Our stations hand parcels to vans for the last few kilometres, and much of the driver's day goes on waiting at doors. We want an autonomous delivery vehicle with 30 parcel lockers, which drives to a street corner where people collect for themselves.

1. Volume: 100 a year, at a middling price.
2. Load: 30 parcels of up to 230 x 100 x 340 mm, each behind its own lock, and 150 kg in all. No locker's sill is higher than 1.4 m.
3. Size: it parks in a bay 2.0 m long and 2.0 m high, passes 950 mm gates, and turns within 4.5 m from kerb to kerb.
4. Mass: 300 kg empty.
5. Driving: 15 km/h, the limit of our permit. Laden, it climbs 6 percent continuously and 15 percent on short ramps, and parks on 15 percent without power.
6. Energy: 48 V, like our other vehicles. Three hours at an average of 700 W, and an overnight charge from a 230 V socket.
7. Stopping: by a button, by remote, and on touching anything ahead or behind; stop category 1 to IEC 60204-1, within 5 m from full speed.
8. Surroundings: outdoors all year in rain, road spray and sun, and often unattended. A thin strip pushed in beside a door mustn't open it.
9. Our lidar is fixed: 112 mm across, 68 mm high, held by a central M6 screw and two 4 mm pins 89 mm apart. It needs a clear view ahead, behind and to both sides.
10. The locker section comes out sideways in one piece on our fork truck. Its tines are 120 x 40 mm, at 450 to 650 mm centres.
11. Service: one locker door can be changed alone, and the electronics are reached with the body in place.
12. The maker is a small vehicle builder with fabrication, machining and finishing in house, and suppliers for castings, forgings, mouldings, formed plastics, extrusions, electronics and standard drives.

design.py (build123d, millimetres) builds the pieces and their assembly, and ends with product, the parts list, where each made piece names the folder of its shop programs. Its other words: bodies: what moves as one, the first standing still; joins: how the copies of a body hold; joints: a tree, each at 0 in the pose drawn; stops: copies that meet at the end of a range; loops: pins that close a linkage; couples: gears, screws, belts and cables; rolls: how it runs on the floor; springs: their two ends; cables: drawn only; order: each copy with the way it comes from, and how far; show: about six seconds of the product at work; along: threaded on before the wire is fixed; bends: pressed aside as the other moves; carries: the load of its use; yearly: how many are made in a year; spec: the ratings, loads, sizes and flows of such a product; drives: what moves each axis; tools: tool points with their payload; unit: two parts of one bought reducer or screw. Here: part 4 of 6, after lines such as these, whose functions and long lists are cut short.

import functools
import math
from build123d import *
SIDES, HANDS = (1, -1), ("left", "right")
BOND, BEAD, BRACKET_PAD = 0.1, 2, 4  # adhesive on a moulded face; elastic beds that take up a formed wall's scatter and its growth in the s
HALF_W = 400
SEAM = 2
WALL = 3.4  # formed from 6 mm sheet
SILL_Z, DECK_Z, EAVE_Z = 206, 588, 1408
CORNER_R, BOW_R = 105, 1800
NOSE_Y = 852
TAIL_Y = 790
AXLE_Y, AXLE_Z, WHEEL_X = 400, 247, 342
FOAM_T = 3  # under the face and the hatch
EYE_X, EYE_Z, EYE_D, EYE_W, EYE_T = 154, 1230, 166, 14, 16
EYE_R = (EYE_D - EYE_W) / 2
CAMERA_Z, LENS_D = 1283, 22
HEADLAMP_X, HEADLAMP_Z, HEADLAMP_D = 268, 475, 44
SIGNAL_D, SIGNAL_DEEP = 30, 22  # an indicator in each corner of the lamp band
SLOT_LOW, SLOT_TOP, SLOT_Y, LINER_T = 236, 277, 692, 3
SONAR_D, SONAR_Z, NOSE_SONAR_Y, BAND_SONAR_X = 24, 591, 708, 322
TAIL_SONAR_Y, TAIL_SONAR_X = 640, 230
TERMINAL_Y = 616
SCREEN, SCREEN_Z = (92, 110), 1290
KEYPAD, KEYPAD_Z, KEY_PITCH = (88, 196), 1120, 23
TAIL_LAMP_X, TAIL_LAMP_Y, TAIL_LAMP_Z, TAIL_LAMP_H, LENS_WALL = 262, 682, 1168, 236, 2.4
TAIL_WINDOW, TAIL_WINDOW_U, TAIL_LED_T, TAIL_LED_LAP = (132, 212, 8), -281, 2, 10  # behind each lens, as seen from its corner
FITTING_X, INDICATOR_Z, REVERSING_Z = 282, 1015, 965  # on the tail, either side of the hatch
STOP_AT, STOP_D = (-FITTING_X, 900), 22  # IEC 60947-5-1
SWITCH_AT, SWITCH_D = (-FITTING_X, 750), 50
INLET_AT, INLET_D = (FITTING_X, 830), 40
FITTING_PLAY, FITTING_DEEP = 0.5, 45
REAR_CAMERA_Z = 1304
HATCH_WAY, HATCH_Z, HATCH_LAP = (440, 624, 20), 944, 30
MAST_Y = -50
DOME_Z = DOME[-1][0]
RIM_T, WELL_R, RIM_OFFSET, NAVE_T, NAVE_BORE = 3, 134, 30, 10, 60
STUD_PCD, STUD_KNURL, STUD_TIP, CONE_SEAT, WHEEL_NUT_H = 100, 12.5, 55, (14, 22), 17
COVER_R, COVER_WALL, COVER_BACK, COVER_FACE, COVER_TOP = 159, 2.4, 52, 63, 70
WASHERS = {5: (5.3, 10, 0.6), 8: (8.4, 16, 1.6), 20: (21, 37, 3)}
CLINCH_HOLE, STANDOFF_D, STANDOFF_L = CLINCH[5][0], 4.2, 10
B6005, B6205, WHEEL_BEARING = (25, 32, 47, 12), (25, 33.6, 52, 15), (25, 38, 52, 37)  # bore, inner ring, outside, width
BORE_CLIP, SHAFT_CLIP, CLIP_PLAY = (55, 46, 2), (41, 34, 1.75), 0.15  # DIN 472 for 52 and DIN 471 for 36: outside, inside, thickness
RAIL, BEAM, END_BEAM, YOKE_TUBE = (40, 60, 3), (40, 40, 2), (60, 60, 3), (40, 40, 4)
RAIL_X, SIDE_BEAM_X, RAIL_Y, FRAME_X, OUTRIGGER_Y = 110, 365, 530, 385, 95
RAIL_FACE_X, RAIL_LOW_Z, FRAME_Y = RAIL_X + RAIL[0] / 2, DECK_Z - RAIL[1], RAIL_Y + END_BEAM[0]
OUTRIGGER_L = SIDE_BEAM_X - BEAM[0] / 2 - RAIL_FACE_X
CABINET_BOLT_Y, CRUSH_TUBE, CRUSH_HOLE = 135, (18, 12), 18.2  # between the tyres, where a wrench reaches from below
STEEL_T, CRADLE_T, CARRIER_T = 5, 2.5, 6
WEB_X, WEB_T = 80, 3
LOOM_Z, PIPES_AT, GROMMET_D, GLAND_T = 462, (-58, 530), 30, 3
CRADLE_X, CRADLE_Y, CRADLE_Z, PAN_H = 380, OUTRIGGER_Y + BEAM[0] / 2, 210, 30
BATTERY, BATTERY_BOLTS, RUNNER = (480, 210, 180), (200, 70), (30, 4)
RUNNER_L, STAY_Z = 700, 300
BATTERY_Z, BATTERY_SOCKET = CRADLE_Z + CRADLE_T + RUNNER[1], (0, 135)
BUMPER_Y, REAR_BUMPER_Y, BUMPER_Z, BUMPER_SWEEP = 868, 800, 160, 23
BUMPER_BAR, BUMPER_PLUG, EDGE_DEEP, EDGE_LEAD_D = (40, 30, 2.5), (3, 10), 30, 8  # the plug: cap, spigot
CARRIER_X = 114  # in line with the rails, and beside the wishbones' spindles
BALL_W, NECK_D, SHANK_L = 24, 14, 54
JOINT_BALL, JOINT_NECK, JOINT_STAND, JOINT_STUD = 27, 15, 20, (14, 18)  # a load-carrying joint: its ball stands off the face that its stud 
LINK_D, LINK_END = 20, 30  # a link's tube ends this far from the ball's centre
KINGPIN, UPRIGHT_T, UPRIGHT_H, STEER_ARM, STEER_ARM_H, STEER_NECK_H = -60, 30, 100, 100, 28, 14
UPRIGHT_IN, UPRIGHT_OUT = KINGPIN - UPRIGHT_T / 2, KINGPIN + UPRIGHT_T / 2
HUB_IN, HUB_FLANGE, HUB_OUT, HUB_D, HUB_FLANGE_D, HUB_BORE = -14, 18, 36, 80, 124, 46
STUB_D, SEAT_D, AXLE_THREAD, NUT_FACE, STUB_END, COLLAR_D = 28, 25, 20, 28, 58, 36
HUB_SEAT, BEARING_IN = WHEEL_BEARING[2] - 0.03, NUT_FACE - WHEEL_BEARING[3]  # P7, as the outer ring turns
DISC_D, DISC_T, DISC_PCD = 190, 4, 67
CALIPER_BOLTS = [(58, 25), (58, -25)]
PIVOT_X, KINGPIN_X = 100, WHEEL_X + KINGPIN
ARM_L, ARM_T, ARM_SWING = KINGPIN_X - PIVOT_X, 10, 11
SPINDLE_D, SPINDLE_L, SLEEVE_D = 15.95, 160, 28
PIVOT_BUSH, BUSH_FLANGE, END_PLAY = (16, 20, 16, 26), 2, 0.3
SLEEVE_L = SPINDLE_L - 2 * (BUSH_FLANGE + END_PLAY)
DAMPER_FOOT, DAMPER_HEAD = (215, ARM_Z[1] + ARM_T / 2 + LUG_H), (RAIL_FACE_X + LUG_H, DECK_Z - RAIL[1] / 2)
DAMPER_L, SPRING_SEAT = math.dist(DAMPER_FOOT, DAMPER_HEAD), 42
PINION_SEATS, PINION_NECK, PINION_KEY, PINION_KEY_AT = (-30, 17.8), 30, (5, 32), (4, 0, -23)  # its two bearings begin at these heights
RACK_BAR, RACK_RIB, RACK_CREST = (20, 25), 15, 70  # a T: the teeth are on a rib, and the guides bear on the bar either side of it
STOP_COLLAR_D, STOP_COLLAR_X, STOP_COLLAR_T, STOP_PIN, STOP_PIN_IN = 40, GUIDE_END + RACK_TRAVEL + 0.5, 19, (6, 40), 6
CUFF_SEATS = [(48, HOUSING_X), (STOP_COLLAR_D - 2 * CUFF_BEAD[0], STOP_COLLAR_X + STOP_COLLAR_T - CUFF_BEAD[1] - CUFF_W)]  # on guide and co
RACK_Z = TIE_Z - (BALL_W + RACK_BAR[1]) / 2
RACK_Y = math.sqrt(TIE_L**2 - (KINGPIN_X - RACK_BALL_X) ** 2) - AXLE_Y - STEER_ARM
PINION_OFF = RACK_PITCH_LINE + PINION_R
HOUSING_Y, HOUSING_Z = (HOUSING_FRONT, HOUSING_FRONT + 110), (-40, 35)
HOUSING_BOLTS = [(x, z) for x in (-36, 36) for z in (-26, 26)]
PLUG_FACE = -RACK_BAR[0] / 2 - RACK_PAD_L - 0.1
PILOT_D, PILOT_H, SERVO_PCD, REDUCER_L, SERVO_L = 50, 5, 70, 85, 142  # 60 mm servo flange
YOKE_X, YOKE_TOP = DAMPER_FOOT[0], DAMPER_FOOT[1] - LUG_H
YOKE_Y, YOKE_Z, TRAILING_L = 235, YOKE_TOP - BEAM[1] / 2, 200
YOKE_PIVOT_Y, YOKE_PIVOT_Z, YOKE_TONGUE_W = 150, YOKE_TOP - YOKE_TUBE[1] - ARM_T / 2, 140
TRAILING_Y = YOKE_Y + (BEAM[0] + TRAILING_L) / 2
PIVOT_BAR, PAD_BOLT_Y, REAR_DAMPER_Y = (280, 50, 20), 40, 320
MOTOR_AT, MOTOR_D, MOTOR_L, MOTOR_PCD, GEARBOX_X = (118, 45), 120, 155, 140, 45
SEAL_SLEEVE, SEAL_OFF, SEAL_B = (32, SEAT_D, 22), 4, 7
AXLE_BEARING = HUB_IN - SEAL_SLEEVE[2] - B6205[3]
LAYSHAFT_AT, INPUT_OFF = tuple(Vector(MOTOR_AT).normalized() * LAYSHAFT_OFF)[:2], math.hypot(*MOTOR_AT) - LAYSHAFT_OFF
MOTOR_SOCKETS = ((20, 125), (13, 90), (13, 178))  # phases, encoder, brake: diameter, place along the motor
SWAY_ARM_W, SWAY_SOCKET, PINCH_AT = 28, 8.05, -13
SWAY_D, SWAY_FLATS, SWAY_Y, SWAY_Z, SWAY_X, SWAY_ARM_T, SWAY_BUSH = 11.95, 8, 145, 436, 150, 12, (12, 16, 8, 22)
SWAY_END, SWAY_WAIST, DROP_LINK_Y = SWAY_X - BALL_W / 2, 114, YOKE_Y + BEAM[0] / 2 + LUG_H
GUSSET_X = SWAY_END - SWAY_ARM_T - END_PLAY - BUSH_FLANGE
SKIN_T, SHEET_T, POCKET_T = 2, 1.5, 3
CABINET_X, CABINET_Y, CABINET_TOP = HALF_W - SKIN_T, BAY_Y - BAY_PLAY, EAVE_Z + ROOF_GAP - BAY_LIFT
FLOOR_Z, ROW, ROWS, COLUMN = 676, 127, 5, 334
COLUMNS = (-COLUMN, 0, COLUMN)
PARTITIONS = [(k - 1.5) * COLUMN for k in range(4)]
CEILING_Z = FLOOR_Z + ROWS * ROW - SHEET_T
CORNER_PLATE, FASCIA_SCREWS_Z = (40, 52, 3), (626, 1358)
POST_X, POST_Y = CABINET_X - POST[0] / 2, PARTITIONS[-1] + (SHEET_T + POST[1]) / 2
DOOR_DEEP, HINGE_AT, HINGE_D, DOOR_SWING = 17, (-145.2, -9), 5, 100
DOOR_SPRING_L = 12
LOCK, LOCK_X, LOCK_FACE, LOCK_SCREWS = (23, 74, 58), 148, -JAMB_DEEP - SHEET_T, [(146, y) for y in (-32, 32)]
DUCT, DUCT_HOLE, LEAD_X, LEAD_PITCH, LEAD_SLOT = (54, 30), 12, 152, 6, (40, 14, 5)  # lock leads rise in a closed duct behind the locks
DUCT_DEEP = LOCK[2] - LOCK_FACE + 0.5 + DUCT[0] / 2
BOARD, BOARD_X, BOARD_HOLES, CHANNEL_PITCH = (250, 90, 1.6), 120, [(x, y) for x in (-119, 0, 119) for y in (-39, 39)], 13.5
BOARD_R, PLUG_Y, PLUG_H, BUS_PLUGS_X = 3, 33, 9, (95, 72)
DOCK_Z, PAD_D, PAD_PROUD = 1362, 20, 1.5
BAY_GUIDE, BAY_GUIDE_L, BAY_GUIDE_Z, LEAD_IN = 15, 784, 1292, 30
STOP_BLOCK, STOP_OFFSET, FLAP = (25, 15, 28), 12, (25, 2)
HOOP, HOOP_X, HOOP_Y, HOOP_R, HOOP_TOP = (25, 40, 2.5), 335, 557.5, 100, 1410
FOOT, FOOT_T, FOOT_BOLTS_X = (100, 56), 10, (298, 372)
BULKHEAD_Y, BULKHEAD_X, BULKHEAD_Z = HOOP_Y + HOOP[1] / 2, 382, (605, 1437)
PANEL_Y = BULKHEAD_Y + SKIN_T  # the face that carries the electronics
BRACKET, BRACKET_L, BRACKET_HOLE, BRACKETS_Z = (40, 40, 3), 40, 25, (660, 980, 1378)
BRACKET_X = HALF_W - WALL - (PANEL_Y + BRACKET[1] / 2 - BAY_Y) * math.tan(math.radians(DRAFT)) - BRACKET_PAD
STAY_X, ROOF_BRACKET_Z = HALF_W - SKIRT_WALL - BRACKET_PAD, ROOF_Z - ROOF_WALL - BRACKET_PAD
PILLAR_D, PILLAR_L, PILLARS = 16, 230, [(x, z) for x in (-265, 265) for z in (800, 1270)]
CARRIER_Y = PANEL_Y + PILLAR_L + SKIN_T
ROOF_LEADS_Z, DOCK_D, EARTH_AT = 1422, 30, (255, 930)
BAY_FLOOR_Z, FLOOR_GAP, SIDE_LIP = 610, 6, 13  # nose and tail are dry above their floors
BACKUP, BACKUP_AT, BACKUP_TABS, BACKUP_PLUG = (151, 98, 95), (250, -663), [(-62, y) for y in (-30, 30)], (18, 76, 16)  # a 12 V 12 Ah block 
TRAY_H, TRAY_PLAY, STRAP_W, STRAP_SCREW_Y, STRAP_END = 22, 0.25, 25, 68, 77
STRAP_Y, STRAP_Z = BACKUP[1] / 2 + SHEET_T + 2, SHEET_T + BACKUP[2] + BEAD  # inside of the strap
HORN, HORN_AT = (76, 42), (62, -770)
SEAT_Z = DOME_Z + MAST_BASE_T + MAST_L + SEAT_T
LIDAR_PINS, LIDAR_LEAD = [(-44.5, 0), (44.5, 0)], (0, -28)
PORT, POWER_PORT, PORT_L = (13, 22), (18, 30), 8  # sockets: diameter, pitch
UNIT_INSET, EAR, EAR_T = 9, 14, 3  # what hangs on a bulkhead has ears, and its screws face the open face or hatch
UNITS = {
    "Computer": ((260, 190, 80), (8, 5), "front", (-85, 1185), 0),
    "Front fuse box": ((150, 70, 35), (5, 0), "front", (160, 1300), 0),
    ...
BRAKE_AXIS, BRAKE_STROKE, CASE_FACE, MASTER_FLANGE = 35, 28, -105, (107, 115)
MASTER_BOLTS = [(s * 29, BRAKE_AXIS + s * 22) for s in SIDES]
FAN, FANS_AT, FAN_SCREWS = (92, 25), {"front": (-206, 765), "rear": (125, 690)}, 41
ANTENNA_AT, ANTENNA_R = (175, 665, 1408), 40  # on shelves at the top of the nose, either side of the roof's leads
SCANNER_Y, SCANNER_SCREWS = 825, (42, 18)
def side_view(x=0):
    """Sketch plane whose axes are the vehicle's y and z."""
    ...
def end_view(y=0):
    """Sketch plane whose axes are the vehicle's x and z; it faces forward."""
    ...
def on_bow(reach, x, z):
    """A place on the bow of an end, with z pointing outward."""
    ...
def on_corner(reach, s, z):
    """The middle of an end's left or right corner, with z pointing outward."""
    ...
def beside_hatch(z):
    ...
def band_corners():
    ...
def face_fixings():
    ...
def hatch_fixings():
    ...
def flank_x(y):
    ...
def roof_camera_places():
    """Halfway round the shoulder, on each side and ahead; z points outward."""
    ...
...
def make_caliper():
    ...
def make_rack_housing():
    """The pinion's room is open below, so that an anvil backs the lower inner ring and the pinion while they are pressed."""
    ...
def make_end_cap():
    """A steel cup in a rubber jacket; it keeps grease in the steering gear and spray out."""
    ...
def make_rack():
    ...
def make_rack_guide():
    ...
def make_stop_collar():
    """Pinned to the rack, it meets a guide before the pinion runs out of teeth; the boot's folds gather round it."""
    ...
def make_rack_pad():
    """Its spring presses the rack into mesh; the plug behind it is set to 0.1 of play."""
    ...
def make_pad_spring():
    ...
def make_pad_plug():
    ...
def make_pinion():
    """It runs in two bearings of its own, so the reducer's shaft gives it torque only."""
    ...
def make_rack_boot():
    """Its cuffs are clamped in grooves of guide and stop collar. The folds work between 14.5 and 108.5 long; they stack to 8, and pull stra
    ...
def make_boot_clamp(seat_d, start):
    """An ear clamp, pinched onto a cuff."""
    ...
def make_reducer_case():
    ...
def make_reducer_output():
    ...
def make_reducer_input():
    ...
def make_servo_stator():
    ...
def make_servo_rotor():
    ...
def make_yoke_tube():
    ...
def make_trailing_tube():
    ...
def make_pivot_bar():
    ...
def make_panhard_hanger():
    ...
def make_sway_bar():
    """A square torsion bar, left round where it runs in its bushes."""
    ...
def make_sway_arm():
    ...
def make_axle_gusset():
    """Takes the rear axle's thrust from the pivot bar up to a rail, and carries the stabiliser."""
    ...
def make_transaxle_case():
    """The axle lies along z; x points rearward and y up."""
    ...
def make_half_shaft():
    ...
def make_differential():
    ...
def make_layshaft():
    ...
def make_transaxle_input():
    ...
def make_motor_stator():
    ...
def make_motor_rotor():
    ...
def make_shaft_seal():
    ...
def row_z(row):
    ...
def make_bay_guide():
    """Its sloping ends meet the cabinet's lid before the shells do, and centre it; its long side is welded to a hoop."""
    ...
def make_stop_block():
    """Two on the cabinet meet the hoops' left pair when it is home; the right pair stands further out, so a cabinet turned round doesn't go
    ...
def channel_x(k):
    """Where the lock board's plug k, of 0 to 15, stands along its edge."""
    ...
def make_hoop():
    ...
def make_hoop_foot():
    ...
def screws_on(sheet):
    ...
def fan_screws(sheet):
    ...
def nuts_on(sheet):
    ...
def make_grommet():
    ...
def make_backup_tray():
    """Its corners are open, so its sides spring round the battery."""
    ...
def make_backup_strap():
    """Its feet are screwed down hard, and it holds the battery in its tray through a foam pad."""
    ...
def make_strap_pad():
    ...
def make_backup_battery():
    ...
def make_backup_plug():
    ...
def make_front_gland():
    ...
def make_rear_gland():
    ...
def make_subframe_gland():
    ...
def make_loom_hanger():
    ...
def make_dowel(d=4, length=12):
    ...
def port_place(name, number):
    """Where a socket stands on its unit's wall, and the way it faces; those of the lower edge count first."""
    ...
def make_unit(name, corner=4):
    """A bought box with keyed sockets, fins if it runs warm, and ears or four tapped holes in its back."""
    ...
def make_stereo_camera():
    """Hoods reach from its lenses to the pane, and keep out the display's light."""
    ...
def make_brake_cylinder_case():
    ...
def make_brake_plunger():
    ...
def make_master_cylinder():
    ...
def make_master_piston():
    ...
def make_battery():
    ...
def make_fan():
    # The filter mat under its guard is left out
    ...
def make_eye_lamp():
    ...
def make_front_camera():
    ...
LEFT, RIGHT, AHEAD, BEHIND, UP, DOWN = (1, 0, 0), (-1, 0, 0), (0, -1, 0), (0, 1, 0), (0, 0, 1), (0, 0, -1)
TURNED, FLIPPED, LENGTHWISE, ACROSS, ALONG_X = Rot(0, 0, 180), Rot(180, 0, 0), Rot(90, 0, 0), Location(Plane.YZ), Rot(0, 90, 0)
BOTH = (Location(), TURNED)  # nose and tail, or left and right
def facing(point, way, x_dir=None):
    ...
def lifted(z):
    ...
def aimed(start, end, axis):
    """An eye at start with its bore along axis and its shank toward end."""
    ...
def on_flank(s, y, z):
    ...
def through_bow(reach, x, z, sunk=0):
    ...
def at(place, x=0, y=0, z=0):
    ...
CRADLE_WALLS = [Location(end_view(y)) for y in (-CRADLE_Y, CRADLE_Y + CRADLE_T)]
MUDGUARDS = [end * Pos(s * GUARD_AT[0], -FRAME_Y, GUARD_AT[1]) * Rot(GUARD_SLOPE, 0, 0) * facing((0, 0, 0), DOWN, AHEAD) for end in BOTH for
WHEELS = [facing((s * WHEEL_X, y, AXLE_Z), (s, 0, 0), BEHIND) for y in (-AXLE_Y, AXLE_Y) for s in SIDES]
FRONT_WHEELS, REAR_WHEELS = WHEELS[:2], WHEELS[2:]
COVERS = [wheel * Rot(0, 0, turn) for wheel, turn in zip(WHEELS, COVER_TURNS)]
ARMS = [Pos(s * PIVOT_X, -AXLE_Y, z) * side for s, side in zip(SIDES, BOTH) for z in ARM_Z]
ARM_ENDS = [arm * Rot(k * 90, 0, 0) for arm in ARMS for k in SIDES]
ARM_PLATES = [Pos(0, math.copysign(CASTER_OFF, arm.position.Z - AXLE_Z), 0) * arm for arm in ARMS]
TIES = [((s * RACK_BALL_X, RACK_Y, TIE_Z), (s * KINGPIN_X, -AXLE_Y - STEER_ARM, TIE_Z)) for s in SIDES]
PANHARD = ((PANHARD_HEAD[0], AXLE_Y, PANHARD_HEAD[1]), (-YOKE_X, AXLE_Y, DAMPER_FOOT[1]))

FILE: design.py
ARM_JOINTS = [*[arm * Pos(ARM_L, 0, 0) * Rot(180 * (k % 2 == 0), 0, 0) for k, arm in enumerate(ARM_PLATES)], facing((0, YOKE_PIVOT_Y, YOKE_PIVOT_Z), UP, AHEAD)]
ROD_ENDS = [*[aimed(*tie[::k], UP) for tie in TIES for k in SIDES], *[aimed(*PANHARD[::k], BEHIND) for k in SIDES]]
DAMPER_ENDS = [[(s * x, y, z) for x, z in (DAMPER_HEAD, DAMPER_FOOT)] for y in (-AXLE_Y, REAR_DAMPER_Y) for s in SIDES]
DAMPERS = [aimed(*ends, BEHIND) for ends in DAMPER_ENDS]
LINK_ENDS = [[(s * SWAY_X, DROP_LINK_Y, z) for z in (SWAY_Z, YOKE_Z)] for s in SIDES]
LINKS = [aimed(*ends, (s, 0, 0)) for s, ends in zip(SIDES, LINK_ENDS)]
CLEVISES = [*[facing(head, BEHIND, (0, 0, head[0])) for head, _ in DAMPER_ENDS], *[Pos(foot) * LENGTHWISE for _, foot in DAMPER_ENDS],
            *[facing(foot, (-s, 0, 0), (0, 0, s)) for s, (_, foot) in zip(SIDES, LINK_ENDS)], facing(PANHARD[1], BEHIND, RIGHT)]
HANGER = Pos(PANHARD[0]) * LENGTHWISE
CHEEKS, CLEVIS_FACE = (BALL_W / 2, -BALL_W / 2 - STEEL_T), BALL_W / 2 + STEEL_T
RACK = Pos(0, RACK_Y, RACK_Z)
REDUCER = RACK * Pos(0, PINION_OFF, HOUSING_Z[1]) * Rot(0, 0, -90)
PINION, SERVO = REDUCER * lifted(-HOUSING_Z[1]), REDUCER * lifted(REDUCER_L)
RACK_ENDS, RACK_PLUG = (RACK * ACROSS, RACK * ACROSS * FLIPPED), RACK * facing((0, PLUG_FACE, 0), AHEAD)
AXLE = Pos(0, AXLE_Y, AXLE_Z) * ACROSS
MOTOR = AXLE * Pos(*MOTOR_AT, GEARBOX_X)
SWAY = Pos(0, SWAY_Y, SWAY_Z) * ACROSS
SWAY_ENDS = (SWAY, SWAY * FLIPPED)
BUMPERS = [end * Pos(0, -reach, BUMPER_Z) * Rot(0, 0, -90) for end, reach in zip(BOTH, (BUMPER_Y, REAR_BUMPER_Y))]
BUMPER_ENDS = [bumper * Pos(-BOW_R, 0, 0) * Rot(0, 0, s * BUMPER_SWEEP / 2) * facing((BOW_R - BUMPER_BAR[0] / 2, 0, 0), (0, s, 0), LEFT) for bumper in BUMPERS for s in SIDES]
CABINET_BOLTS = [Pos(*p, DECK_Z - BEAM[1]) * FLIPPED for p in corners(SIDE_BEAM_X, CABINET_BOLT_Y)]
AXLE_BOLTS = [Pos(*p, YOKE_TOP) for p in corners(YOKE_X, PAD_BOLT_Y, (0, AXLE_Y))]
FOOT_BOLTS = [Pos(*p, DECK_Z) for x in FOOT_BOLTS_X for p in corners(x, HOOP_Y)]
FLANKS = [side * Location(side_view(HALF_W)) for side in BOTH]
FASCIA_CORNERS = [flank * Pos(0, z) * end * Pos(POST_Y, 0) for flank in FLANKS for end in BOTH for z in FASCIA_SCREWS_Z]
DOOR_COLUMNS = [flank * Pos(y, 0, 0) for flank in FLANKS for y in COLUMNS]
CELLS = [column * Pos(0, row_z(row), 0) for column in DOOR_COLUMNS for row in range(ROWS)]
DOOR_SPRINGS = [cell * facing((HINGE_AT[0], -DOOR_SPRING_L / 2, HINGE_AT[1]), BEHIND, RIGHT) for cell in CELLS]
BOARDS = [side * Pos(BOARD_X, 0, CEILING_Z + STANDOFF_L) * Rot(0, 0, -90) for side in BOTH]
PAD = facing((0, -CABINET_Y, DOCK_Z), AHEAD)
BAY_FLOORS = [end * lifted(BAY_FLOOR_Z - SKIN_T) for end in BOTH]
TRAY, HORN_SEAT = TURNED * Pos(*BACKUP_AT, BAY_FLOOR_Z), BAY_FLOORS[0] * Pos(*HORN_AT) * FLIPPED
STRAP_FEET = [TRAY * Pos(0, s * STRAP_SCREW_Y) for s in SIDES]

SHEETS = {"front": Location(end_view(-PANEL_Y)), "rear": TURNED * Location(end_view(-PANEL_Y)), "face": Location(end_view(-CARRIER_Y))}
DOCK, EARTH = SHEETS["front"] * Pos(0, DOCK_Z, -SKIN_T) * FLIPPED, SHEETS["rear"] * Pos(*EARTH_AT) * Rot(0, 0, -90)
PILLAR_LUGS = [facing((x, -BULKHEAD_Y, z), BEHIND, (math.copysign(1, x), 0, 0)) for x, z in PILLARS]
UNIT_AT = {name: SHEETS[sheet] * Pos(*place) * Rot(0, 0, turn) for name, (_, _, sheet, place, turn) in UNITS.items()}
SHELL_BRACKETS = [*[end * facing((s * BRACKET_X, -PANEL_Y, z), (0, 0, s), (-s, 0, 0)) for end in BOTH for s in SIDES for z in BRACKETS_Z],
                  *[end * facing((s * HOOP_X, -PANEL_Y, ROOF_BRACKET_Z), RIGHT, DOWN) for end in BOTH for s in SIDES]]
SKIRT_BRACKETS = [side * facing((STAY_X, k * CRADLE_Y, STAY_Z), (0, 0, k), RIGHT) for side in BOTH for k in SIDES]
MAST, SEAT = Pos(0, MAST_Y, DOME_Z), Pos(0, MAST_Y, SEAT_Z)
ANTENNAS = [Pos(s * ANTENNA_AT[0], -ANTENNA_AT[1], ANTENNA_AT[2]) for s in SIDES]
TERMINALS = [[end * on_flank(-1, TERMINAL_Y, z) for end in BOTH] for z in (SCREEN_Z, KEYPAD_Z)]
HEADLAMPS = [through_bow(NOSE_Y, s * HEADLAMP_X, HEADLAMP_Z, WALL + BEAD + 0.5) for s in SIDES]
TAIL_LAMPS = [TURNED * lifted(TAIL_LAMP_Z) * Rot(0, turn, 0) for turn in (0, 180)]
INDICATORS = [*band_corners(), *[TURNED * place for place in beside_hatch(INDICATOR_Z)]]
REVERSING_LAMPS = [TURNED * place for place in beside_hatch(REVERSING_Z)]
SONARS = [*[through_bow(NOSE_Y, s * BAND_SONAR_X, HEADLAMP_Z, WALL + BEAD) for s in SIDES],
          *[end * facing((s * (flank_x(y) - 1.5), -y, SONAR_Z), (s, 0, 0)) for end, y in zip(BOTH, (NOSE_SONAR_Y, TAIL_SONAR_Y)) for s in SIDES],
          *[TURNED * through_bow(TAIL_Y, s * TAIL_SONAR_X, HEADLAMP_Z, 1) for s in SIDES]]
STOP, SWITCH, INLET = (TURNED * on_bow(TAIL_Y, *p) for p in (STOP_AT, SWITCH_AT, INLET_AT))
REAR_CAMERA = TURNED * on_bow(TAIL_Y, 0, REAR_CAMERA_Z) * lifted(2 * BOND)
SCANNER = Pos(0, -SCANNER_Y, SLOT_LOW - LINER_T)
HATCH = TURNED * on_bow(TAIL_Y, 0, HATCH_Z) * lifted(BEAD + SHEET_T)
FACE_FIXINGS, HATCH_FIXINGS = face_fixings(), [TURNED * place for place in hatch_fixings()]
END_FLAPS = [end * on_flank(s, CABINET_Y + SEAM + FLAP[0] / 2, (DECK_Z + EAVE_Z) / 2) * lifted(-WALL - FLAP[1]) for end in BOTH for s in SIDES]
HOOP_STOPS = [Pos(x, 0, FLOOR_Z) * end * Pos(0, HOOP[1] / 2 - HOOP_Y, 0) for end in BOTH for x in (HOOP_X, -HOOP_X - STOP_OFFSET)]
CABINET_STOPS = [Pos(HOOP_X + STOP_BLOCK[0] + 0.5, 0, FLOOR_Z) * end * Pos(0, PARTITIONS[0] - SHEET_T / 2, 0) * LENGTHWISE for end in BOTH]


# Cables
# The ties and clips that hold them between the glands are left out
HEAVY, FEED, MEDIUM, LIGHT, HOSE, LOCK_LEAD = 14, 9, 6, 4, 5, 3  # diameters; cores of 10, 4, 1.5 and 0.5 mm2
EARTH_LEAD = 5  # one core of 4 mm2


def bend_radius(d):
    return d * (3.4 if d > MEDIUM else 4)


def plug(place, x=0, y=0, z=0, way=DOWN):
    """Where a cable ends on a piece, and the way it leaves, from the piece's own coordinates."""
    point = (place * Pos(x, y, z)).position
    return point, (place * Pos(x, y, z) * Pos(way)).position - point


def port(name, number):
    root, way = port_place(name, number)
    return plug(UNIT_AT[name], *(root + way * PORT_L), way)


def ports(*names):
    return [[port(name, k) for k in range(sum(UNITS[name][1]))] for name in names]


def clip(x, y, z, way):
    """The last fixing of a cable, and the way that its fixed part leaves it."""
    return Vector(x, y, z), Vector(way)


def to(x=None, y=None, z=None):
    """The next corner of a cable; what isn't named stays."""
    return x, y, z


def run(d, start, end, *steps, body="frame", finish="black rubber"):
    """A cable from plug to plug, with rounded corners; the last corner lines it up with its plug."""
    points = [start[0]]
    for place in steps or [start[0] + start[1] * 6 * d]:
        points.append(Vector(*(old if new is None else new for old, new in zip(points[-1], place))))
    lined_up = end[0] + end[1] * max((points[-1] - end[0]).dot(end[1]), bend_radius(d) + 0.1 * d if steps else 6 * d)
    points += [lined_up, end[0]] if (lined_up - points[-1]).length > 1 else [end[0]]
    through = [start]
    for before, corner, after in zip(points, points[1:], points[2:]):
        inward, onward = (corner - before).normalized(), (after - corner).normalized()
        cut = bend_radius(d) * math.tan(math.radians(inward.get_angle(onward)) / 2)
        through += [(corner - inward * cut, inward), (corner + onward * cut, onward)]
    return {"d": d, "finish": finish, "through": [passing(body, *place) for place in [*through, (end[0], -end[1])]]}


def passing(body, point, way):
    return [body, [round(v, 2) for v in point], [round(v, 4) for v in way]]


def looped(fixed, moving):
    """A cable that goes on from its last clip, in a free loop, to its points on a moving body."""
    return fixed | {"through": fixed["through"] + moving}


def straight(d, start, end, finish="black rubber"):
    """A cable between two plugs that face each other."""
    return {"d": d, "finish": finish, "through": [passing("frame", *start), passing("frame", end[0], -end[1])]}


def daisy_chain(fittings, deep):
    return [run(LIGHT, plug(a, 0, 5, -deep), plug(b, 0, -5, -deep)) for a, b in zip(fittings, fittings[1:])]


def terminal_link(k):
    return run(LIGHT, plug(TERMINALS[1][k], 0, 70, -12), plug(TERMINALS[0][k], z=-12))


def fan_plug(sheet):
    x, z = FANS_AT[sheet]
    return plug(SHEETS[sheet], x, z + FAN[0] / 2, 8, BEHIND)


def loom(y, x=None):
    """From the tail's gland down, and forward under the rails as far as y; over the battery it may change to the lane x."""
    return [to(z=LOOM_Z), *([] if x is None else [to(y=80), to(x=x, y=-80)]), to(y=y)]


def supply_cables():
    power, traction, charger, converter = ports("Power box", "Traction controller", "Charger", "Converter")
    # The motor's leads hang from the tail's gland in free loops, which open and close as the axle swings.
    phases, encoder, brake = ([passing("frame", belly, DOWN), passing("rear axle", at(MOTOR, MOTOR_D / 2 + PORT_L, 0, z), AHEAD)]
                              for belly, (_, z) in zip(((140, 720, 410), (124, 690, 390), (166, 715, 400)), MOTOR_SOCKETS))
    battery, orange = plug(lifted(BATTERY_Z), BATTERY[0] / 2 + PORT_L, *BATTERY_SOCKET, LEFT), {"finish": "orange rubber"}
    return [
        run(HEAVY, battery, plug(SWITCH, 0, -14, -FITTING_DEEP), to(x=305), to(z=LOOM_Z), to(x=80), to(y=662), to(z=660), to(x=230, z=665), **orange),
        run(HEAVY, power[0], plug(SWITCH, 0, 14, -FITTING_DEEP), to(z=860), **orange),
        straight(HEAVY, power[2], traction[4], **orange),
        run(MEDIUM, power[4], port("Brake cylinder case", 0), to(z=820), to(x=-3), *loom(-619.5, 52), to(z=640), **orange),
        run(MEDIUM, power[5], plug(SERVO, z=SERVO_L + PORT_L, way=UP), to(z=835), to(x=5, y=675), to(z=645), to(x=-27, y=619.5), *loom(-345, 0), to(z=545), **orange),
        run(MEDIUM, power[10], converter[0], to(z=1055), to(x=-40), to(z=965), **orange),
        straight(FEED, power[8], charger[0], **orange),
        run(MEDIUM, charger[1], plug(INLET, z=-FITTING_DEEP), to(z=1055), to(x=10, y=635), to(z=935), to(x=-260), **orange),
        run(EARTH_LEAD, plug(EARTH, 20, 0, WASHERS[5][2] + 3, LEFT), plug(INLET, -10, -8, -FITTING_DEEP), to(z=895), to(y=615, z=885), finish="#a8c020 rubber"),  # protective earth
        looped(straight(HEAVY, traction[1], clip(130, 619.5, 600, UP), **orange), phases),
        looped(run(LIGHT, traction[2], clip(124, 604, 560, UP), to(z=630), to(x=130, y=604), to(z=595), to(x=124, z=577)), encoder),
        looped(straight(LIGHT, traction[0], clip(160, 619.5, 600, UP)), brake),
    ]


def control_cables():
    """The stop circuit, the 12 V feeds and the buses."""
    power, traction, chassis, box = ports("Power box", "Traction controller", "Chassis controller", "Tail junction box")
    backup = plug(TRAY, BACKUP_TABS[0][0], 0, SHEET_T + BACKUP[2] + BACKUP_PLUG[2], UP)
    return [
        run(LIGHT, power[1], plug(STOP, z=-FITTING_DEEP), to(z=885), to(y=690), to(x=250)),
        run(LIGHT, power[6], plug(BUMPERS[1], way=RIGHT), to(z=1045), to(x=-30, y=655), to(y=645, z=630), to(x=0, y=662), to(z=BUMPER_Z)),
        run(LIGHT, power[7], plug(BUMPERS[0], way=RIGHT), to(z=1045), to(y=585), to(x=7), to(z=730), to(y=640), *loom(-506, 66), to(z=175), to(y=-800, z=BUMPER_Z)),
        straight(LIGHT, power[3], traction[5]),
        straight(FEED, port("Converter", 1), chassis[7]),
        run(FEED, backup, plug(SWITCH, 17, 0, -FITTING_DEEP), to(z=780), to(x=245, z=825)),
        run(FEED, chassis[3], plug(SWITCH, -17, 0, -FITTING_DEEP), to(z=760), to(x=-55, y=640), to(z=825), to(x=275)),
        run(FEED, chassis[0], port("Front fuse box", 4), to(z=735), to(x=-15), *loom(-662, 38), to(z=700), to(x=125), to(y=-640, z=1210)),
        run(MEDIUM, chassis[9], box[3], to(z=960), to(x=-210, z=975), to(z=1130)),
        run(LIGHT, chassis[5], power[9], to(z=945), to(x=10), to(y=600, z=1045)),
        run(LIGHT, chassis[6], traction[3], to(z=945), to(x=-55, y=600), to(z=630)),
        run(LIGHT, chassis[2], port("Computer", 3), to(z=795), to(y=640, z=750), to(x=-58), *loom(-662), to(z=850)),
        run(LIGHT, chassis[1], plug(UNIT_AT["Master cylinder"], 55, -25, 20, AHEAD), to(z=780), to(x=-90, z=720), to(x=-38), *loom(-607), to(z=620), to(x=-55, z=705)),
        run(LIGHT, chassis[4], plug(SONARS[3], 0, -5, -18), to(z=740), to(x=-68, y=655), *loom(5 - NOSE_SONAR_Y), to(z=SONAR_Z)),
        run(MEDIUM, box[0], port("Ethernet switch", 2), to(z=1125), to(x=-15, y=605), to(x=5, z=725), to(x=-48, y=612), *loom(-662), to(z=860), to(y=-607), to(z=990)),
    ]


def nose_cables():
    computer, fuses, display, switch, navigation = ports("Computer", "Front fuse box", "Display controller", "Ethernet switch", "Navigation unit")
    eyes = [plug(SHEETS["face"], s * (EYE_X - EYE_R), EYE_Z) for s in SIDES]
    text, stereo = (plug(UNIT_AT[name], z=-PORT_L) for name in ("Text display", "Stereo camera"))
    cameras = [plug(place, z=-10) for place in roof_camera_places()]
    level = [tuple(point + way * 9) for point, way in cameras]
    indicators = [plug(lamp, 0, -10, -SIGNAL_DEEP) for lamp in INDICATORS[:2]]
    antennas = [plug(place, ANTENNA_R, 0, 5, LEFT) for place in ANTENNAS]
    return [
        run(MEDIUM, fuses[0], computer[12], to(z=1230), to(x=50), to(z=1315)),
        run(MEDIUM, fuses[1], switch[0], to(z=1220), to(x=50), to(y=-625, z=975)),
        straight(MEDIUM, fuses[2], display[7]),
        run(MEDIUM, fuses[3], plug(DOCK, 6, 0, -12), to(z=1230), to(x=155, y=-620), to(x=60), to(z=1362)),
        run(LIGHT, computer[8], plug(DOCK, -6, 0, -12), to(z=1362)),
        run(LIGHT, computer[0], plug(TERMINALS[1][0], z=-12), to(z=1060), to(x=-340)),
        terminal_link(0),
        run(LIGHT, computer[1], fan_plug("front"), to(z=1055), to(x=-115, y=-587.5), to(z=835)),
        run(LIGHT, computer[2], switch[3], to(z=1050)),
        run(LIGHT, computer[4], stereo, to(z=990), to(x=0, y=-700, z=790), to(y=-770)),
        run(LIGHT, computer[5], plug(SHEETS["face"], 0, CAMERA_Z), to(z=1030), to(x=0, y=-765)),
        run(LIGHT, computer[6], navigation[2], to(z=995)),
        run(LIGHT, computer[7], display[0], to(z=1050)),
        *[run(LIGHT, cameras[k], computer[11 - k], level[k], to(x=s * 250), to(x=s * 110, y=-300, z=1465), to(x=5 * s - 15, y=-400), to(y=-480, z=ROOF_LEADS_Z),
              to(y=-601), to(z=1336 - 6 * s)) for k, s in enumerate(SIDES)],
        run(LIGHT, cameras[2], computer[9], level[2], to(y=-760), to(x=computer[9][0].X, y=-680, z=1340)),
        run(LIGHT, display[1], text, to(z=1020), to(x=0, y=-700, z=945), to(y=-786)),
        run(LIGHT, display[2], eyes[1], to(z=1045), to(x=eyes[1][0].X, y=-792)),
        run(LIGHT, display[3], eyes[0], to(z=1055), to(x=eyes[0][0].X, y=-792)),
        run(LIGHT, display[4], plug(HORN_SEAT, 0, -HORN[0] / 2, HORN[1] / 2, AHEAD), to(z=955), to(x=130, y=-665), to(y=-670, z=645), to(x=62, y=-662)),
        run(LIGHT, display[5], plug(HEADLAMPS[0], 0, -14, -35), to(z=970), to(x=250, y=-660), to(z=630), to(x=76, y=-662), to(z=580), to(x=HEADLAMP_X, y=-735, z=560)),
        run(LIGHT, display[6], plug(INDICATORS[0], 0, -5, -SIGNAL_DEEP), to(z=1050), to(x=280, z=1040), to(z=635), to(x=90, y=-640), to(z=585), to(x=305, y=-733)),
        *daisy_chain(HEADLAMPS, 35),
        run(LIGHT, *indicators, *[tuple(point + way * 26) for point, way in indicators]),
        run(LIGHT, switch[1], port("Mobile router", 0), to(z=965), to(x=-130, y=-595)),
        run(MEDIUM, switch[4], plug(SEAT, *LIDAR_LEAD), to(z=ROOF_LEADS_Z), to(x=0, y=-614), to(y=MAST_Y - 10), to(z=DOME_Z + 20), to(y=MAST_Y + LIDAR_LEAD[1], z=SEAT_Z - 30)),
        run(LIGHT, switch[5], plug(SCANNER, 0, 31, -16, BEHIND), to(z=965), to(x=-285), to(z=645), to(x=-150), to(y=-662), to(z=570), to(x=0, y=-680)),
        run(LIGHT, navigation[1], antennas[0], to(z=990), to(x=250, y=-614), to(z=ANTENNA_AT[2] + 5)),
        run(LIGHT, navigation[0], antennas[1], to(z=970), to(x=250, y=-600), to(z=1385), to(x=60)),
        *daisy_chain([SONARS[k] for k in (3, 1, 0, 2)], 18),
    ]


def tail_cables():
    box, = ports("Tail junction box")
    lamps = [TURNED * on_corner(TAIL_Y, s, TAIL_LAMP_Z) * lifted(-WALL - BOND - TAIL_LED_T) for s in SIDES]
    return [
        run(LIGHT, box[1], plug(SONARS[4], 0, -5, -18), to(z=1145), to(x=-45, y=650), to(x=-55, z=635), to(x=-88, y=635), to(z=SONAR_Z)),
        run(LIGHT, box[2], fan_plug("rear"), to(z=1130), to(x=-220, y=587.5), to(z=780)),
        run(LIGHT, box[4], plug(TERMINALS[1][1], z=-12), to(z=1265), to(x=355, y=615)),
        terminal_link(1),
        run(LIGHT, box[5], plug(lamps[1], y=90), to(z=1290), to(x=355), to(y=710)),
        run(LIGHT, box[6], plug(REAR_CAMERA, z=-30), to(z=1304)),
        run(LIGHT, box[7], plug(lamps[0], y=90), to(z=1265), to(x=-368.5), to(y=695)),
        *[run(LIGHT, plug(lamp, y=-60), plug(indicator, 0, 5, -SIGNAL_DEEP)) for lamp, indicator in zip(lamps, INDICATORS[2:])],
        *[lead for pair in zip(REVERSING_LAMPS, INDICATORS[2:]) for lead in daisy_chain(pair, SIGNAL_DEEP)],
        run(LIGHT, plug(SONARS[6], 0, -5, -18), plug(SONARS[4], 0, 5, -18)),
        *daisy_chain([SONARS[k] for k in (6, 7, 5)], 18),
    ]


def brake_lines():
    """Pipes along the frame that end in hoses. One chamber of the master cylinder feeds both front calipers and the other both rear ones, so a leak doesn't pull to one side."""
    outlets, = ports("Master cylinder")
    front_ways = ([to(z=590), to(y=-640, z=560), to(z=530), to(x=76, z=485)], [to(z=535), to(x=-76, z=485)])
    rear_ways = ([to(z=488), to(x=20)], [to(z=500), to(x=-80, z=475), to(z=442), to(x=-20)])
    lines = []
    for k, (s, hand) in enumerate(zip(SIDES, HANDS)):
        front, rear = (plug(wheel, 100, s * y, UPRIGHT_OUT) for wheel, y in ((FRONT_WHEELS[k], 0), (REAR_WHEELS[k], 10)))
        out = Vector(s, 0, 0)
        pairs = [
            (run(HOSE, outlets[1 - k], clip(s * 76, -335, 270, UP), *front_ways[k], to(y=-335)),
             run(HOSE, clip(s * 232, -372, AXLE_Z, out), front, to(x=s * 256), body=f"{hand} knuckle")),
            (run(HOSE, outlets[3 - k], clip(s * 20, 195, 400, AHEAD), to(z=570), to(x=PIPES_AT[0] + 4 * s, z=530), to(z=498), to(y=-280),
                 to(y=-180, z=PIPES_AT[1]), to(y=170), *rear_ways[k], to(z=400)),
             run(HOSE, clip(s * 110, 285, 325, DOWN), rear, to(z=272), to(x=s * 258), to(y=350, z=290), to(y=440), to(y=rear[0].Y, z=rear[0].Z), body="rear axle")),
        ]
        # Between its two clips each hose hangs in a bow, which gives it length for full lock and full droop.
        bellies = [passing("frame", (s * 125, -338, 212), out), passing("frame", (s * 75, 265, 395), Vector(s, 1, -1).normalized())]
        lines += [looped(fixed, [belly, *moving["through"]]) for (fixed, moving), belly in zip(pairs, bellies)]
    return lines


def cabinet_cables():
    """Each lock's lead rises in its column's duct, and through a grommet to its plug on the board of its side."""
    feed, onward = ([plug(board, x, -PLUG_Y, BOARD[2] + PLUG_H, UP) for board in BOARDS] for x in BUS_PLUGS_X)
    leads = [run(MEDIUM, plug(PAD, z=-18), feed[0], to(y=-400), to(x=feed[0][0].X, y=-250)), run(MEDIUM, onward[0], feed[1], to(z=DOCK_Z))]
    for number, cell in enumerate(CELLS):
        side, k = divmod(number, len(CELLS) // 2)
        below = ROWS - 1 - k % ROWS
        socket = plug(BOARDS[side], channel_x(len(CELLS) // 2 - 1 - k), PLUG_Y, BOARD[2] + PLUG_H - 2, UP)
        leads.append(run(LOCK_LEAD, plug(cell, LEAD_X, 0, LOCK_FACE - LOCK[2]), socket,
                         to(x=SIDES[side] * (HALF_W - DUCT_DEEP - (below - ROWS // 2) * LEAD_PITCH)), to(z=CEILING_Z + 66 - below * LEAD_PITCH)))
    return leads


def cables():
    return [*supply_cables(), *control_cables(), *nose_cables(), *tail_cables(), *brake_lines(), *cabinet_cables()]


def each(piece, places):
    return [place * piece for place in places]


if __name__ == "__main__":
    assembly = Compound(children=[
        *each(make_rail(), [Pos(s * RAIL_X, 0, DECK_Z - RAIL[1] / 2) * LENGTHWISE for s in SIDES]),  # Rail
        *each(make_side_beam(), [side * Pos(SIDE_BEAM_X, 0, DECK_Z - BEAM[1] / 2) * LENGTHWISE for side in BOTH]),  # Side beam
        *each(make_end_beam(), [end * TURNED * Pos(0, RAIL_Y + END_BEAM[0] / 2, DECK_Z - END_BEAM[1] / 2) * ACROSS for end in BOTH]),  # End beam
        *each(make_outrigger(), [Pos(*p, DECK_Z - BEAM[1] / 2) * ACROSS for p in corners(RAIL_FACE_X + OUTRIGGER_L / 2, OUTRIGGER_Y)]),  # Outrigger
        *each(make_cross_tie(), [Pos(0, k * OUTRIGGER_Y, DECK_Z - BEAM[1] / 2) * ACROSS for k in SIDES]),  # Cross tie
        *each(make_crush_tube(), [bolt * FLIPPED for bolt in CABINET_BOLTS + AXLE_BOLTS]),  # Crush tube
        *each(make_subframe_plate(), [Pos(0, -AXLE_Y, 0) * end * Location(end_view(-SPINDLE_L / 2)) for end in BOTH]),  # Subframe plate
        *each(make_subframe_web(), [Location(side_view(x)) for x in (WEB_X, -WEB_X - WEB_T)]),  # Subframe web
        *each(make_mudguard(), MUDGUARDS),  # Mudguard
        *each(make_cradle_wall(), CRADLE_WALLS),  # Cradle wall
        *each(make_grommet(), [wall * Pos(*PIPES_AT) for wall in CRADLE_WALLS]),  # Grommet
        lifted(CRADLE_Z) * make_belly_pan(),  # Belly pan-1
        *each(make_battery_runner(), [Pos(0, k * BATTERY_BOLTS[1], CRADLE_Z + CRADLE_T) for k in SIDES]),  # Battery runner
        Pos(0, CRADLE_Y + CRADLE_T, YOKE_PIVOT_Z - JOINT_STAND - PIVOT_BAR[2]) * make_pivot_bar(),  # Pivot bar-1
        *each(make_front_carrier(), [TURNED * Location(side_view(s * CARRIER_X - CARRIER_T / 2)) for s in SIDES]),  # Front carrier
        *each(make_rear_carrier(), [Location(side_view(s * CARRIER_X - CARRIER_T / 2)) for s in SIDES]),  # Rear carrier
        *each(make_bumper_bar(), BUMPERS),  # Bumper bar
        *each(make_bumper_plug(), BUMPER_ENDS),  # Bumper plug
        *each(make_contact_edge(), BUMPERS),  # Contact edge
        *each(make_lug(), [clevis * lifted(z) for clevis in CLEVISES for z in CHEEKS]),  # Lug
        *each(make_panhard_hanger(), [HANGER * lifted(z) for z in CHEEKS]),  # Panhard hanger
        *each(make_axle_gusset(), [Location(side_view(x)) for x in (GUSSET_X - STEEL_T, -GUSSET_X)]),  # Axle gusset
        *each(make_cap_screw(10, 50), [clevis * lifted(CLEVIS_FACE) for clevis in [*CLEVISES, HANGER]]),  # Clevis bolt
        *each(make_nut(10, "lock"), [clevis * FLIPPED * lifted(CLEVIS_FACE) for clevis in [*CLEVISES, HANGER]]),  # Clevis nut

        *each(make_pivot_sleeve(), [arm * LENGTHWISE * lifted(-SLEEVE_L / 2) for arm in ARMS]),  # Pivot sleeve
        *each(make_wishbone_plate(), [arm * lifted(-ARM_T / 2) for arm in ARM_PLATES]),  # Wishbone plate
        *each(make_flanged_bush(*PIVOT_BUSH), [end * lifted(SLEEVE_L / 2) for end in ARM_ENDS]),  # Pivot bush
        *each(make_pivot_spindle(), [arm * LENGTHWISE * lifted(-SPINDLE_L / 2) for arm in ARMS]),  # Pivot spindle
        *each(make_cap_screw(10, 20), [end * lifted(SPINDLE_L / 2 + STEEL_T) for end in ARM_ENDS]),  # Pivot bolt
        *each(make_arm_joint(), ARM_JOINTS),  # Arm joint
        *each(make_arm_joint_ball(), ARM_JOINTS),  # Arm joint ball
        *each(make_circlip(*SHAFT_CLIP), [eye * lifted(ARM_T / 2) for eye in ARM_JOINTS]),  # Arm joint circlip
        *each(make_rod_end(), ROD_ENDS),  # Rod end
        *each(make_ball(), ROD_ENDS),  # Rod end ball
        *each(make_nut(12, "thin"), [eye * ALONG_X * lifted(LINK_END) * FLIPPED for eye in ROD_ENDS]),  # Rod end nut
        *each(make_button_screw(10, 40), [eye * lifted(BALL_W / 2) for eye in ROD_ENDS[:4]]),  # Rod end bolt
        *each(make_damper_body(), DAMPERS),  # Damper body
        *each(make_damper_rod(), DAMPERS),  # Damper rod
        *each(make_road_spring(), DAMPERS),  # Road spring
        *each(make_ball(), [damper * Pos(x, 0, 0) for x in (0, DAMPER_L) for damper in DAMPERS]),  # Damper ball
        *each(make_upright(), [Pos(s * KINGPIN_X - UPRIGHT_T / 2, -AXLE_Y, AXLE_Z) * ACROSS for s in SIDES]),  # Upright
        *each(make_stub_axle(), FRONT_WHEELS),  # Stub axle
        *each(make_stub_collar(), [wheel * lifted(UPRIGHT_OUT) for wheel in FRONT_WHEELS]),  # Stub collar
        *each(make_inner_ring(*WHEEL_BEARING), [wheel * lifted(BEARING_IN) for wheel in FRONT_WHEELS]),  # Hub bearing inner
        *each(make_outer_ring(*WHEEL_BEARING), [wheel * lifted(BEARING_IN) for wheel in FRONT_WHEELS]),  # Hub bearing outer
        *each(make_circlip(*BORE_CLIP), [wheel * lifted(BEARING_IN) * FLIPPED for wheel in FRONT_WHEELS]),  # Bearing circlip
        *each(make_front_hub(), FRONT_WHEELS),  # Front hub

        RACK * make_rack_housing(),  # Rack housing-1
        *each(make_rack_guide(), RACK_ENDS),  # Rack guide
        RACK * make_rack(),  # Rack-1
        *each(make_stop_collar(), [end * lifted(STOP_COLLAR_X) for end in RACK_ENDS]),  # Stop collar
        *each(make_dowel(*STOP_PIN), [RACK * Pos(s * (STOP_COLLAR_X + STOP_PIN_IN), 0, -STOP_PIN[1] / 2) for s in SIDES]),  # Collar pin
        *each(make_rack_boot(), RACK_ENDS),  # Rack boot
        *each(make_boot_clamp(*CUFF_SEATS[0]), RACK_ENDS),  # Inner boot clamp
        *each(make_boot_clamp(*CUFF_SEATS[1]), RACK_ENDS),  # Outer boot clamp
        RACK * facing((0, -RACK_BAR[0] / 2, 0), AHEAD) * make_rack_pad(),  # Rack pad-1
        RACK_PLUG * FLIPPED * make_pad_spring(),  # Pad spring-1
        RACK_PLUG * make_pad_plug(),  # Pad plug-1
        PINION * make_pinion(),  # Pinion-1
        *each(make_pinion_bearing_inner(), [PINION * lifted(z) for z in PINION_SEATS]),  # Pinion bearing inner
        *each(make_pinion_bearing_outer(), [PINION * lifted(z) for z in PINION_SEATS]),  # Pinion bearing outer
        PINION * lifted(HOUSING_Z[0]) * make_end_cap(),  # End cap-1
        REDUCER * Pos(PINION_KEY_AT) * make_key(*PINION_KEY),  # Pinion key-1
        REDUCER * make_reducer_case(),  # Reducer case-1
        REDUCER * make_reducer_output(),  # Reducer output-1
        REDUCER * make_reducer_input(),  # Reducer input-1
        SERVO * make_servo_stator(),  # Servo stator-1
        SERVO * make_servo_rotor(),  # Servo rotor-1
        *each(make_cap_screw(5, 16), [flange * Pos(*p, 8) for flange, start in ((REDUCER, 45), (SERVO, 0)) for p in on_circle(SERVO_PCD, start=start)]),  # Servo screw

        *each(make_cap_screw(8, 20), [RACK * Pos(x, HOUSING_Y[0] - STEEL_T, z) * LENGTHWISE for x, z in HOUSING_BOLTS]),  # Housing bolt
        *each(make_tie_rod(), [eye * ALONG_X * lifted(LINK_END) for eye in ROD_ENDS[:4:2]]),  # Tie rod

        Pos(0, YOKE_Y, YOKE_Z) * ACROSS * make_yoke_tube(),  # Yoke tube-1
        ARM_JOINTS[4] * lifted(-ARM_T / 2) * make_yoke_tongue(),  # Yoke tongue-1
        *each(make_trailing_tube(), [Pos(s * YOKE_X, TRAILING_Y, YOKE_Z) * LENGTHWISE for s in SIDES]),  # Trailing tube
        *each(make_cap_screw(10, 55), AXLE_BOLTS),  # Axle bolt
        AXLE * make_transaxle_case(),  # Transaxle case-1
        AXLE * Pos(*MOTOR_AT) * make_transaxle_input(),  # Transaxle input-1
        AXLE * Pos(*LAYSHAFT_AT) * make_layshaft(),  # Layshaft-1
        AXLE * make_differential(),  # Differential-1
        *each(make_half_shaft(), REAR_WHEELS),  # Half shaft
        *each(make_inner_ring(*B6205), [wheel * lifted(AXLE_BEARING) for wheel in REAR_WHEELS]),  # Axle bearing inner
        *each(make_outer_ring(*B6205), [wheel * lifted(AXLE_BEARING) for wheel in REAR_WHEELS]),  # Axle bearing outer
        *each(make_circlip(*BORE_CLIP), [wheel * lifted(AXLE_BEARING + B6205[3]) for wheel in REAR_WHEELS]),  # Bearing circlip
        *each(make_shaft_seal(), [wheel * lifted(AXLE_BEARING + B6205[3] + SEAL_OFF) for wheel in REAR_WHEELS]),  # Shaft seal
        *each(make_seal_sleeve(), [wheel * lifted(AXLE_BEARING + B6205[3]) for wheel in REAR_WHEELS]),  # Seal sleeve
        *each(make_rear_hub(), REAR_WHEELS),  # Rear hub
        MOTOR * make_motor_stator(),  # Motor stator-1
        MOTOR * make_motor_rotor(),  # Motor rotor-1
        *each(make_cap_screw(8, 25), [MOTOR * Pos(*p, 10) for p in on_circle(MOTOR_PCD, start=66)]),  # Motor bolt
        ROD_ENDS[4] * ALONG_X * lifted(LINK_END) * make_panhard_rod(),  # Panhard rod-1
        SWAY * make_sway_bar(),  # Sway bar-1
        *each(make_flanged_bush(*SWAY_BUSH), [end * lifted(GUSSET_X) for end in SWAY_ENDS]),  # Sway bush
        *each(make_sway_arm(), [end * lifted(SWAY_END - SWAY_ARM_T) for end in SWAY_ENDS]),  # Sway arm
        *each(make_cap_screw(5, 25), [end * facing((PINCH_AT, SWAY_ARM_W / 2, SWAY_END - SWAY_ARM_T / 2), BEHIND) for end in SWAY_ENDS]),  # Sway screw
        *each(make_drop_link(), LINKS),  # Drop link
        *each(make_ball(), [Pos(ends[k]) * ACROSS for k in (0, 1) for ends in LINK_ENDS]),  # Link ball
        *each(make_cap_screw(10, 35), [link * lifted(BALL_W / 2) for link in LINKS]),  # Link bolt

        *each(make_brake_disc(), [wheel * lifted(HUB_IN - DISC_T) for wheel in WHEELS]),  # Brake disc
        *each(make_button_screw(6, 12), [wheel * Pos(*p, HUB_IN - DISC_T) * FLIPPED for wheel in WHEELS for p in on_circle(DISC_PCD, start=45)]),  # Disc screw
        *each(make_caliper(), FRONT_WHEELS),  # Front caliper
        *each(make_caliper(), REAR_WHEELS),  # Rear caliper
        *each(make_cap_screw(8, 45), [wheel * Pos(*p, UPRIGHT_IN) * FLIPPED for wheel in FRONT_WHEELS for p in CALIPER_BOLTS]),  # Front caliper bolt
        *each(make_cap_screw(8, 25), [wheel * Pos(*p, UPRIGHT_OUT - 10) * FLIPPED for wheel in REAR_WHEELS for p in CALIPER_BOLTS]),  # Rear caliper bolt
        *each(make_washer(AXLE_THREAD), [wheel * lifted(NUT_FACE) for wheel in WHEELS]),  # Hub washer
        *each(make_nut(AXLE_THREAD, "lock"), [wheel * lifted(NUT_FACE + WASHERS[AXLE_THREAD][2]) for wheel in WHEELS]),  # Hub nut
        *each(make_wheel_stud(), [wheel * Pos(*p) for wheel in WHEELS for p in on_circle(STUD_PCD)]),  # Wheel stud
        *each(make_wheel_nut(), [wheel * Pos(*p, RIM_OFFSET + NAVE_T) for wheel in WHEELS for p in on_circle(STUD_PCD)]),  # Wheel nut
        *each(make_rim(), WHEELS),  # Rim
        *each(make_tyre(), WHEELS),  # Tyre
        *each(make_wheel_cover(), COVERS),  # Wheel cover
        *each(make_clip_ring(), COVERS),  # Clip ring
        *each(make_cover_disc(), [cover * lifted(COVER_FACE + BOND) for cover in COVERS]),  # Cover disc

        lifted(BATTERY_Z) * make_battery(),  # Battery-1
        *each(make_washer(8), [Pos(*p, CRADLE_Z) * FLIPPED for p in corners(*BATTERY_BOLTS)]),  # Battery washer
        *each(make_cap_screw(8, 20), [Pos(*p, CRADLE_Z - WASHERS[8][2]) * FLIPPED for p in corners(*BATTERY_BOLTS)]),  # Battery bolt
        CRADLE_WALLS[0] * lifted(CRADLE_T) * make_front_gland(),  # Front gland-1
        CRADLE_WALLS[1] * lifted(-GLAND_T) * make_rear_gland(),  # Rear gland-1
        Location(end_view(-AXLE_Y - SPINDLE_L / 2 - STEEL_T)) * make_subframe_gland(),  # Subframe gland-1
        Location(end_view(RAIL_Y)) * make_loom_hanger(),  # Loom hanger-1
        UNIT_AT["Power box"] * make_unit("Power box"),  # Power box-1
        UNIT_AT["Chassis controller"] * make_unit("Chassis controller"),  # Chassis controller-1
        UNIT_AT["Converter"] * make_unit("Converter"),  # Converter-1
        TRAY * make_backup_tray(),  # Backup tray-1
        TRAY * lifted(SHEET_T) * make_backup_battery(),  # Backup battery-1
        TRAY * lifted(SHEET_T) * make_backup_plug(),  # Backup plug-1
        TRAY * make_backup_strap(),  # Backup strap-1
        TRAY * lifted(STRAP_Z - FOAM_T) * make_strap_pad(),  # Strap pad-1
        *each(make_clinch_nut(), [foot * lifted(-SKIN_T) * FLIPPED for foot in STRAP_FEET]),  # Strap nut
        *each(make_button_screw(5, 10), [foot * lifted(SKIN_T) for foot in STRAP_FEET]),  # Strap screw
        UNIT_AT["Front fuse box"] * make_unit("Front fuse box"),  # Front fuse box-1
        UNIT_AT["Computer"] * make_unit("Computer"),  # Computer-1
        UNIT_AT["Display controller"] * make_unit("Display controller"),  # Display controller-1
        UNIT_AT["Ethernet switch"] * make_unit("Ethernet switch"),  # Ethernet switch-1
        UNIT_AT["Mobile router"] * make_unit("Mobile router"),  # Mobile router-1
        UNIT_AT["Navigation unit"] * make_unit("Navigation unit"),  # Navigation unit-1
        UNIT_AT["Brake cylinder case"] * make_brake_cylinder_case(),  # Brake cylinder case-1
        UNIT_AT["Brake cylinder case"] * make_brake_plunger(),  # Brake plunger-1
        UNIT_AT["Master cylinder"] * make_master_cylinder(),  # Master cylinder-1
        UNIT_AT["Master cylinder"] * make_master_piston(),  # Master piston-1
        *each(make_cap_screw(6, 20), [UNIT_AT["Master cylinder"] * facing((MASTER_FLANGE[0], *p), RIGHT) for p in MASTER_BOLTS]),  # Master bolt
        UNIT_AT["Traction controller"] * make_unit("Traction controller"),  # Traction controller-1
        UNIT_AT["Charger"] * make_unit("Charger"),  # Charger-1
        UNIT_AT["Tail junction box"] * make_unit("Tail junction box"),  # Tail junction box-1
        UNIT_AT["Text display"] * make_unit("Text display"),  # Text display-1
        UNIT_AT["Stereo camera"] * make_stereo_camera(),  # Stereo camera-1
        *each(make_fan(), [SHEETS[sheet] * Pos(*place) for sheet, place in FANS_AT.items()]),  # Fan
        *each(make_eye_lamp(), [SHEETS["face"] * Pos(s * EYE_X, EYE_Z) for s in SIDES]),  # Eye lamp
        SHEETS["face"] * Pos(0, CAMERA_Z) * make_front_camera(),  # Front camera-1
        *each(make_clinch_nut(4), [SHEETS[sheet] * Pos(*p, -SKIN_T) * FLIPPED for sheet in FANS_AT for p in nuts_on(sheet)]),  # Unit nut
        *each(make_button_screw(4, 10), [SHEETS[sheet] * Pos(*p, EAR_T) for sheet in FANS_AT for p in screws_on(sheet)]),  # Unit screw
        *each(make_button_screw(4, 30), [SHEETS[sheet] * Pos(*p, FAN[1]) for sheet in FANS_AT for p in fan_screws(sheet)]),  # Fan screw
        *each(make_button_screw(4, 8), [SHEETS["face"] * Pos(*p, -SKIN_T) * FLIPPED for p in screws_on("face")]),  # Carrier screw

        *each(make_hoop(), [end * Pos(0, -HOOP_Y, 0) for end in BOTH]),  # Hoop
        *each(make_hoop_foot(), [end * TURNED * Pos(s * HOOP_X, HOOP_Y, DECK_Z) for end in BOTH for s in SIDES]),  # Hoop foot
        *each(make_bay_guide(), [end * TURNED * Pos(0, HOOP_Y - (HOOP[1] + BAY_GUIDE) / 2, BAY_GUIDE_Z) for end in BOTH]),  # Bay guide
        *each(make_stop_block(), HOOP_STOPS + CABINET_STOPS),  # Stop block
        *each(make_rivet_nut(8), [place * FLIPPED for place in FOOT_BOLTS]),  # Hoop nut
        *each(make_washer(8), [place * lifted(FOOT_T) for place in FOOT_BOLTS]),  # Hoop washer
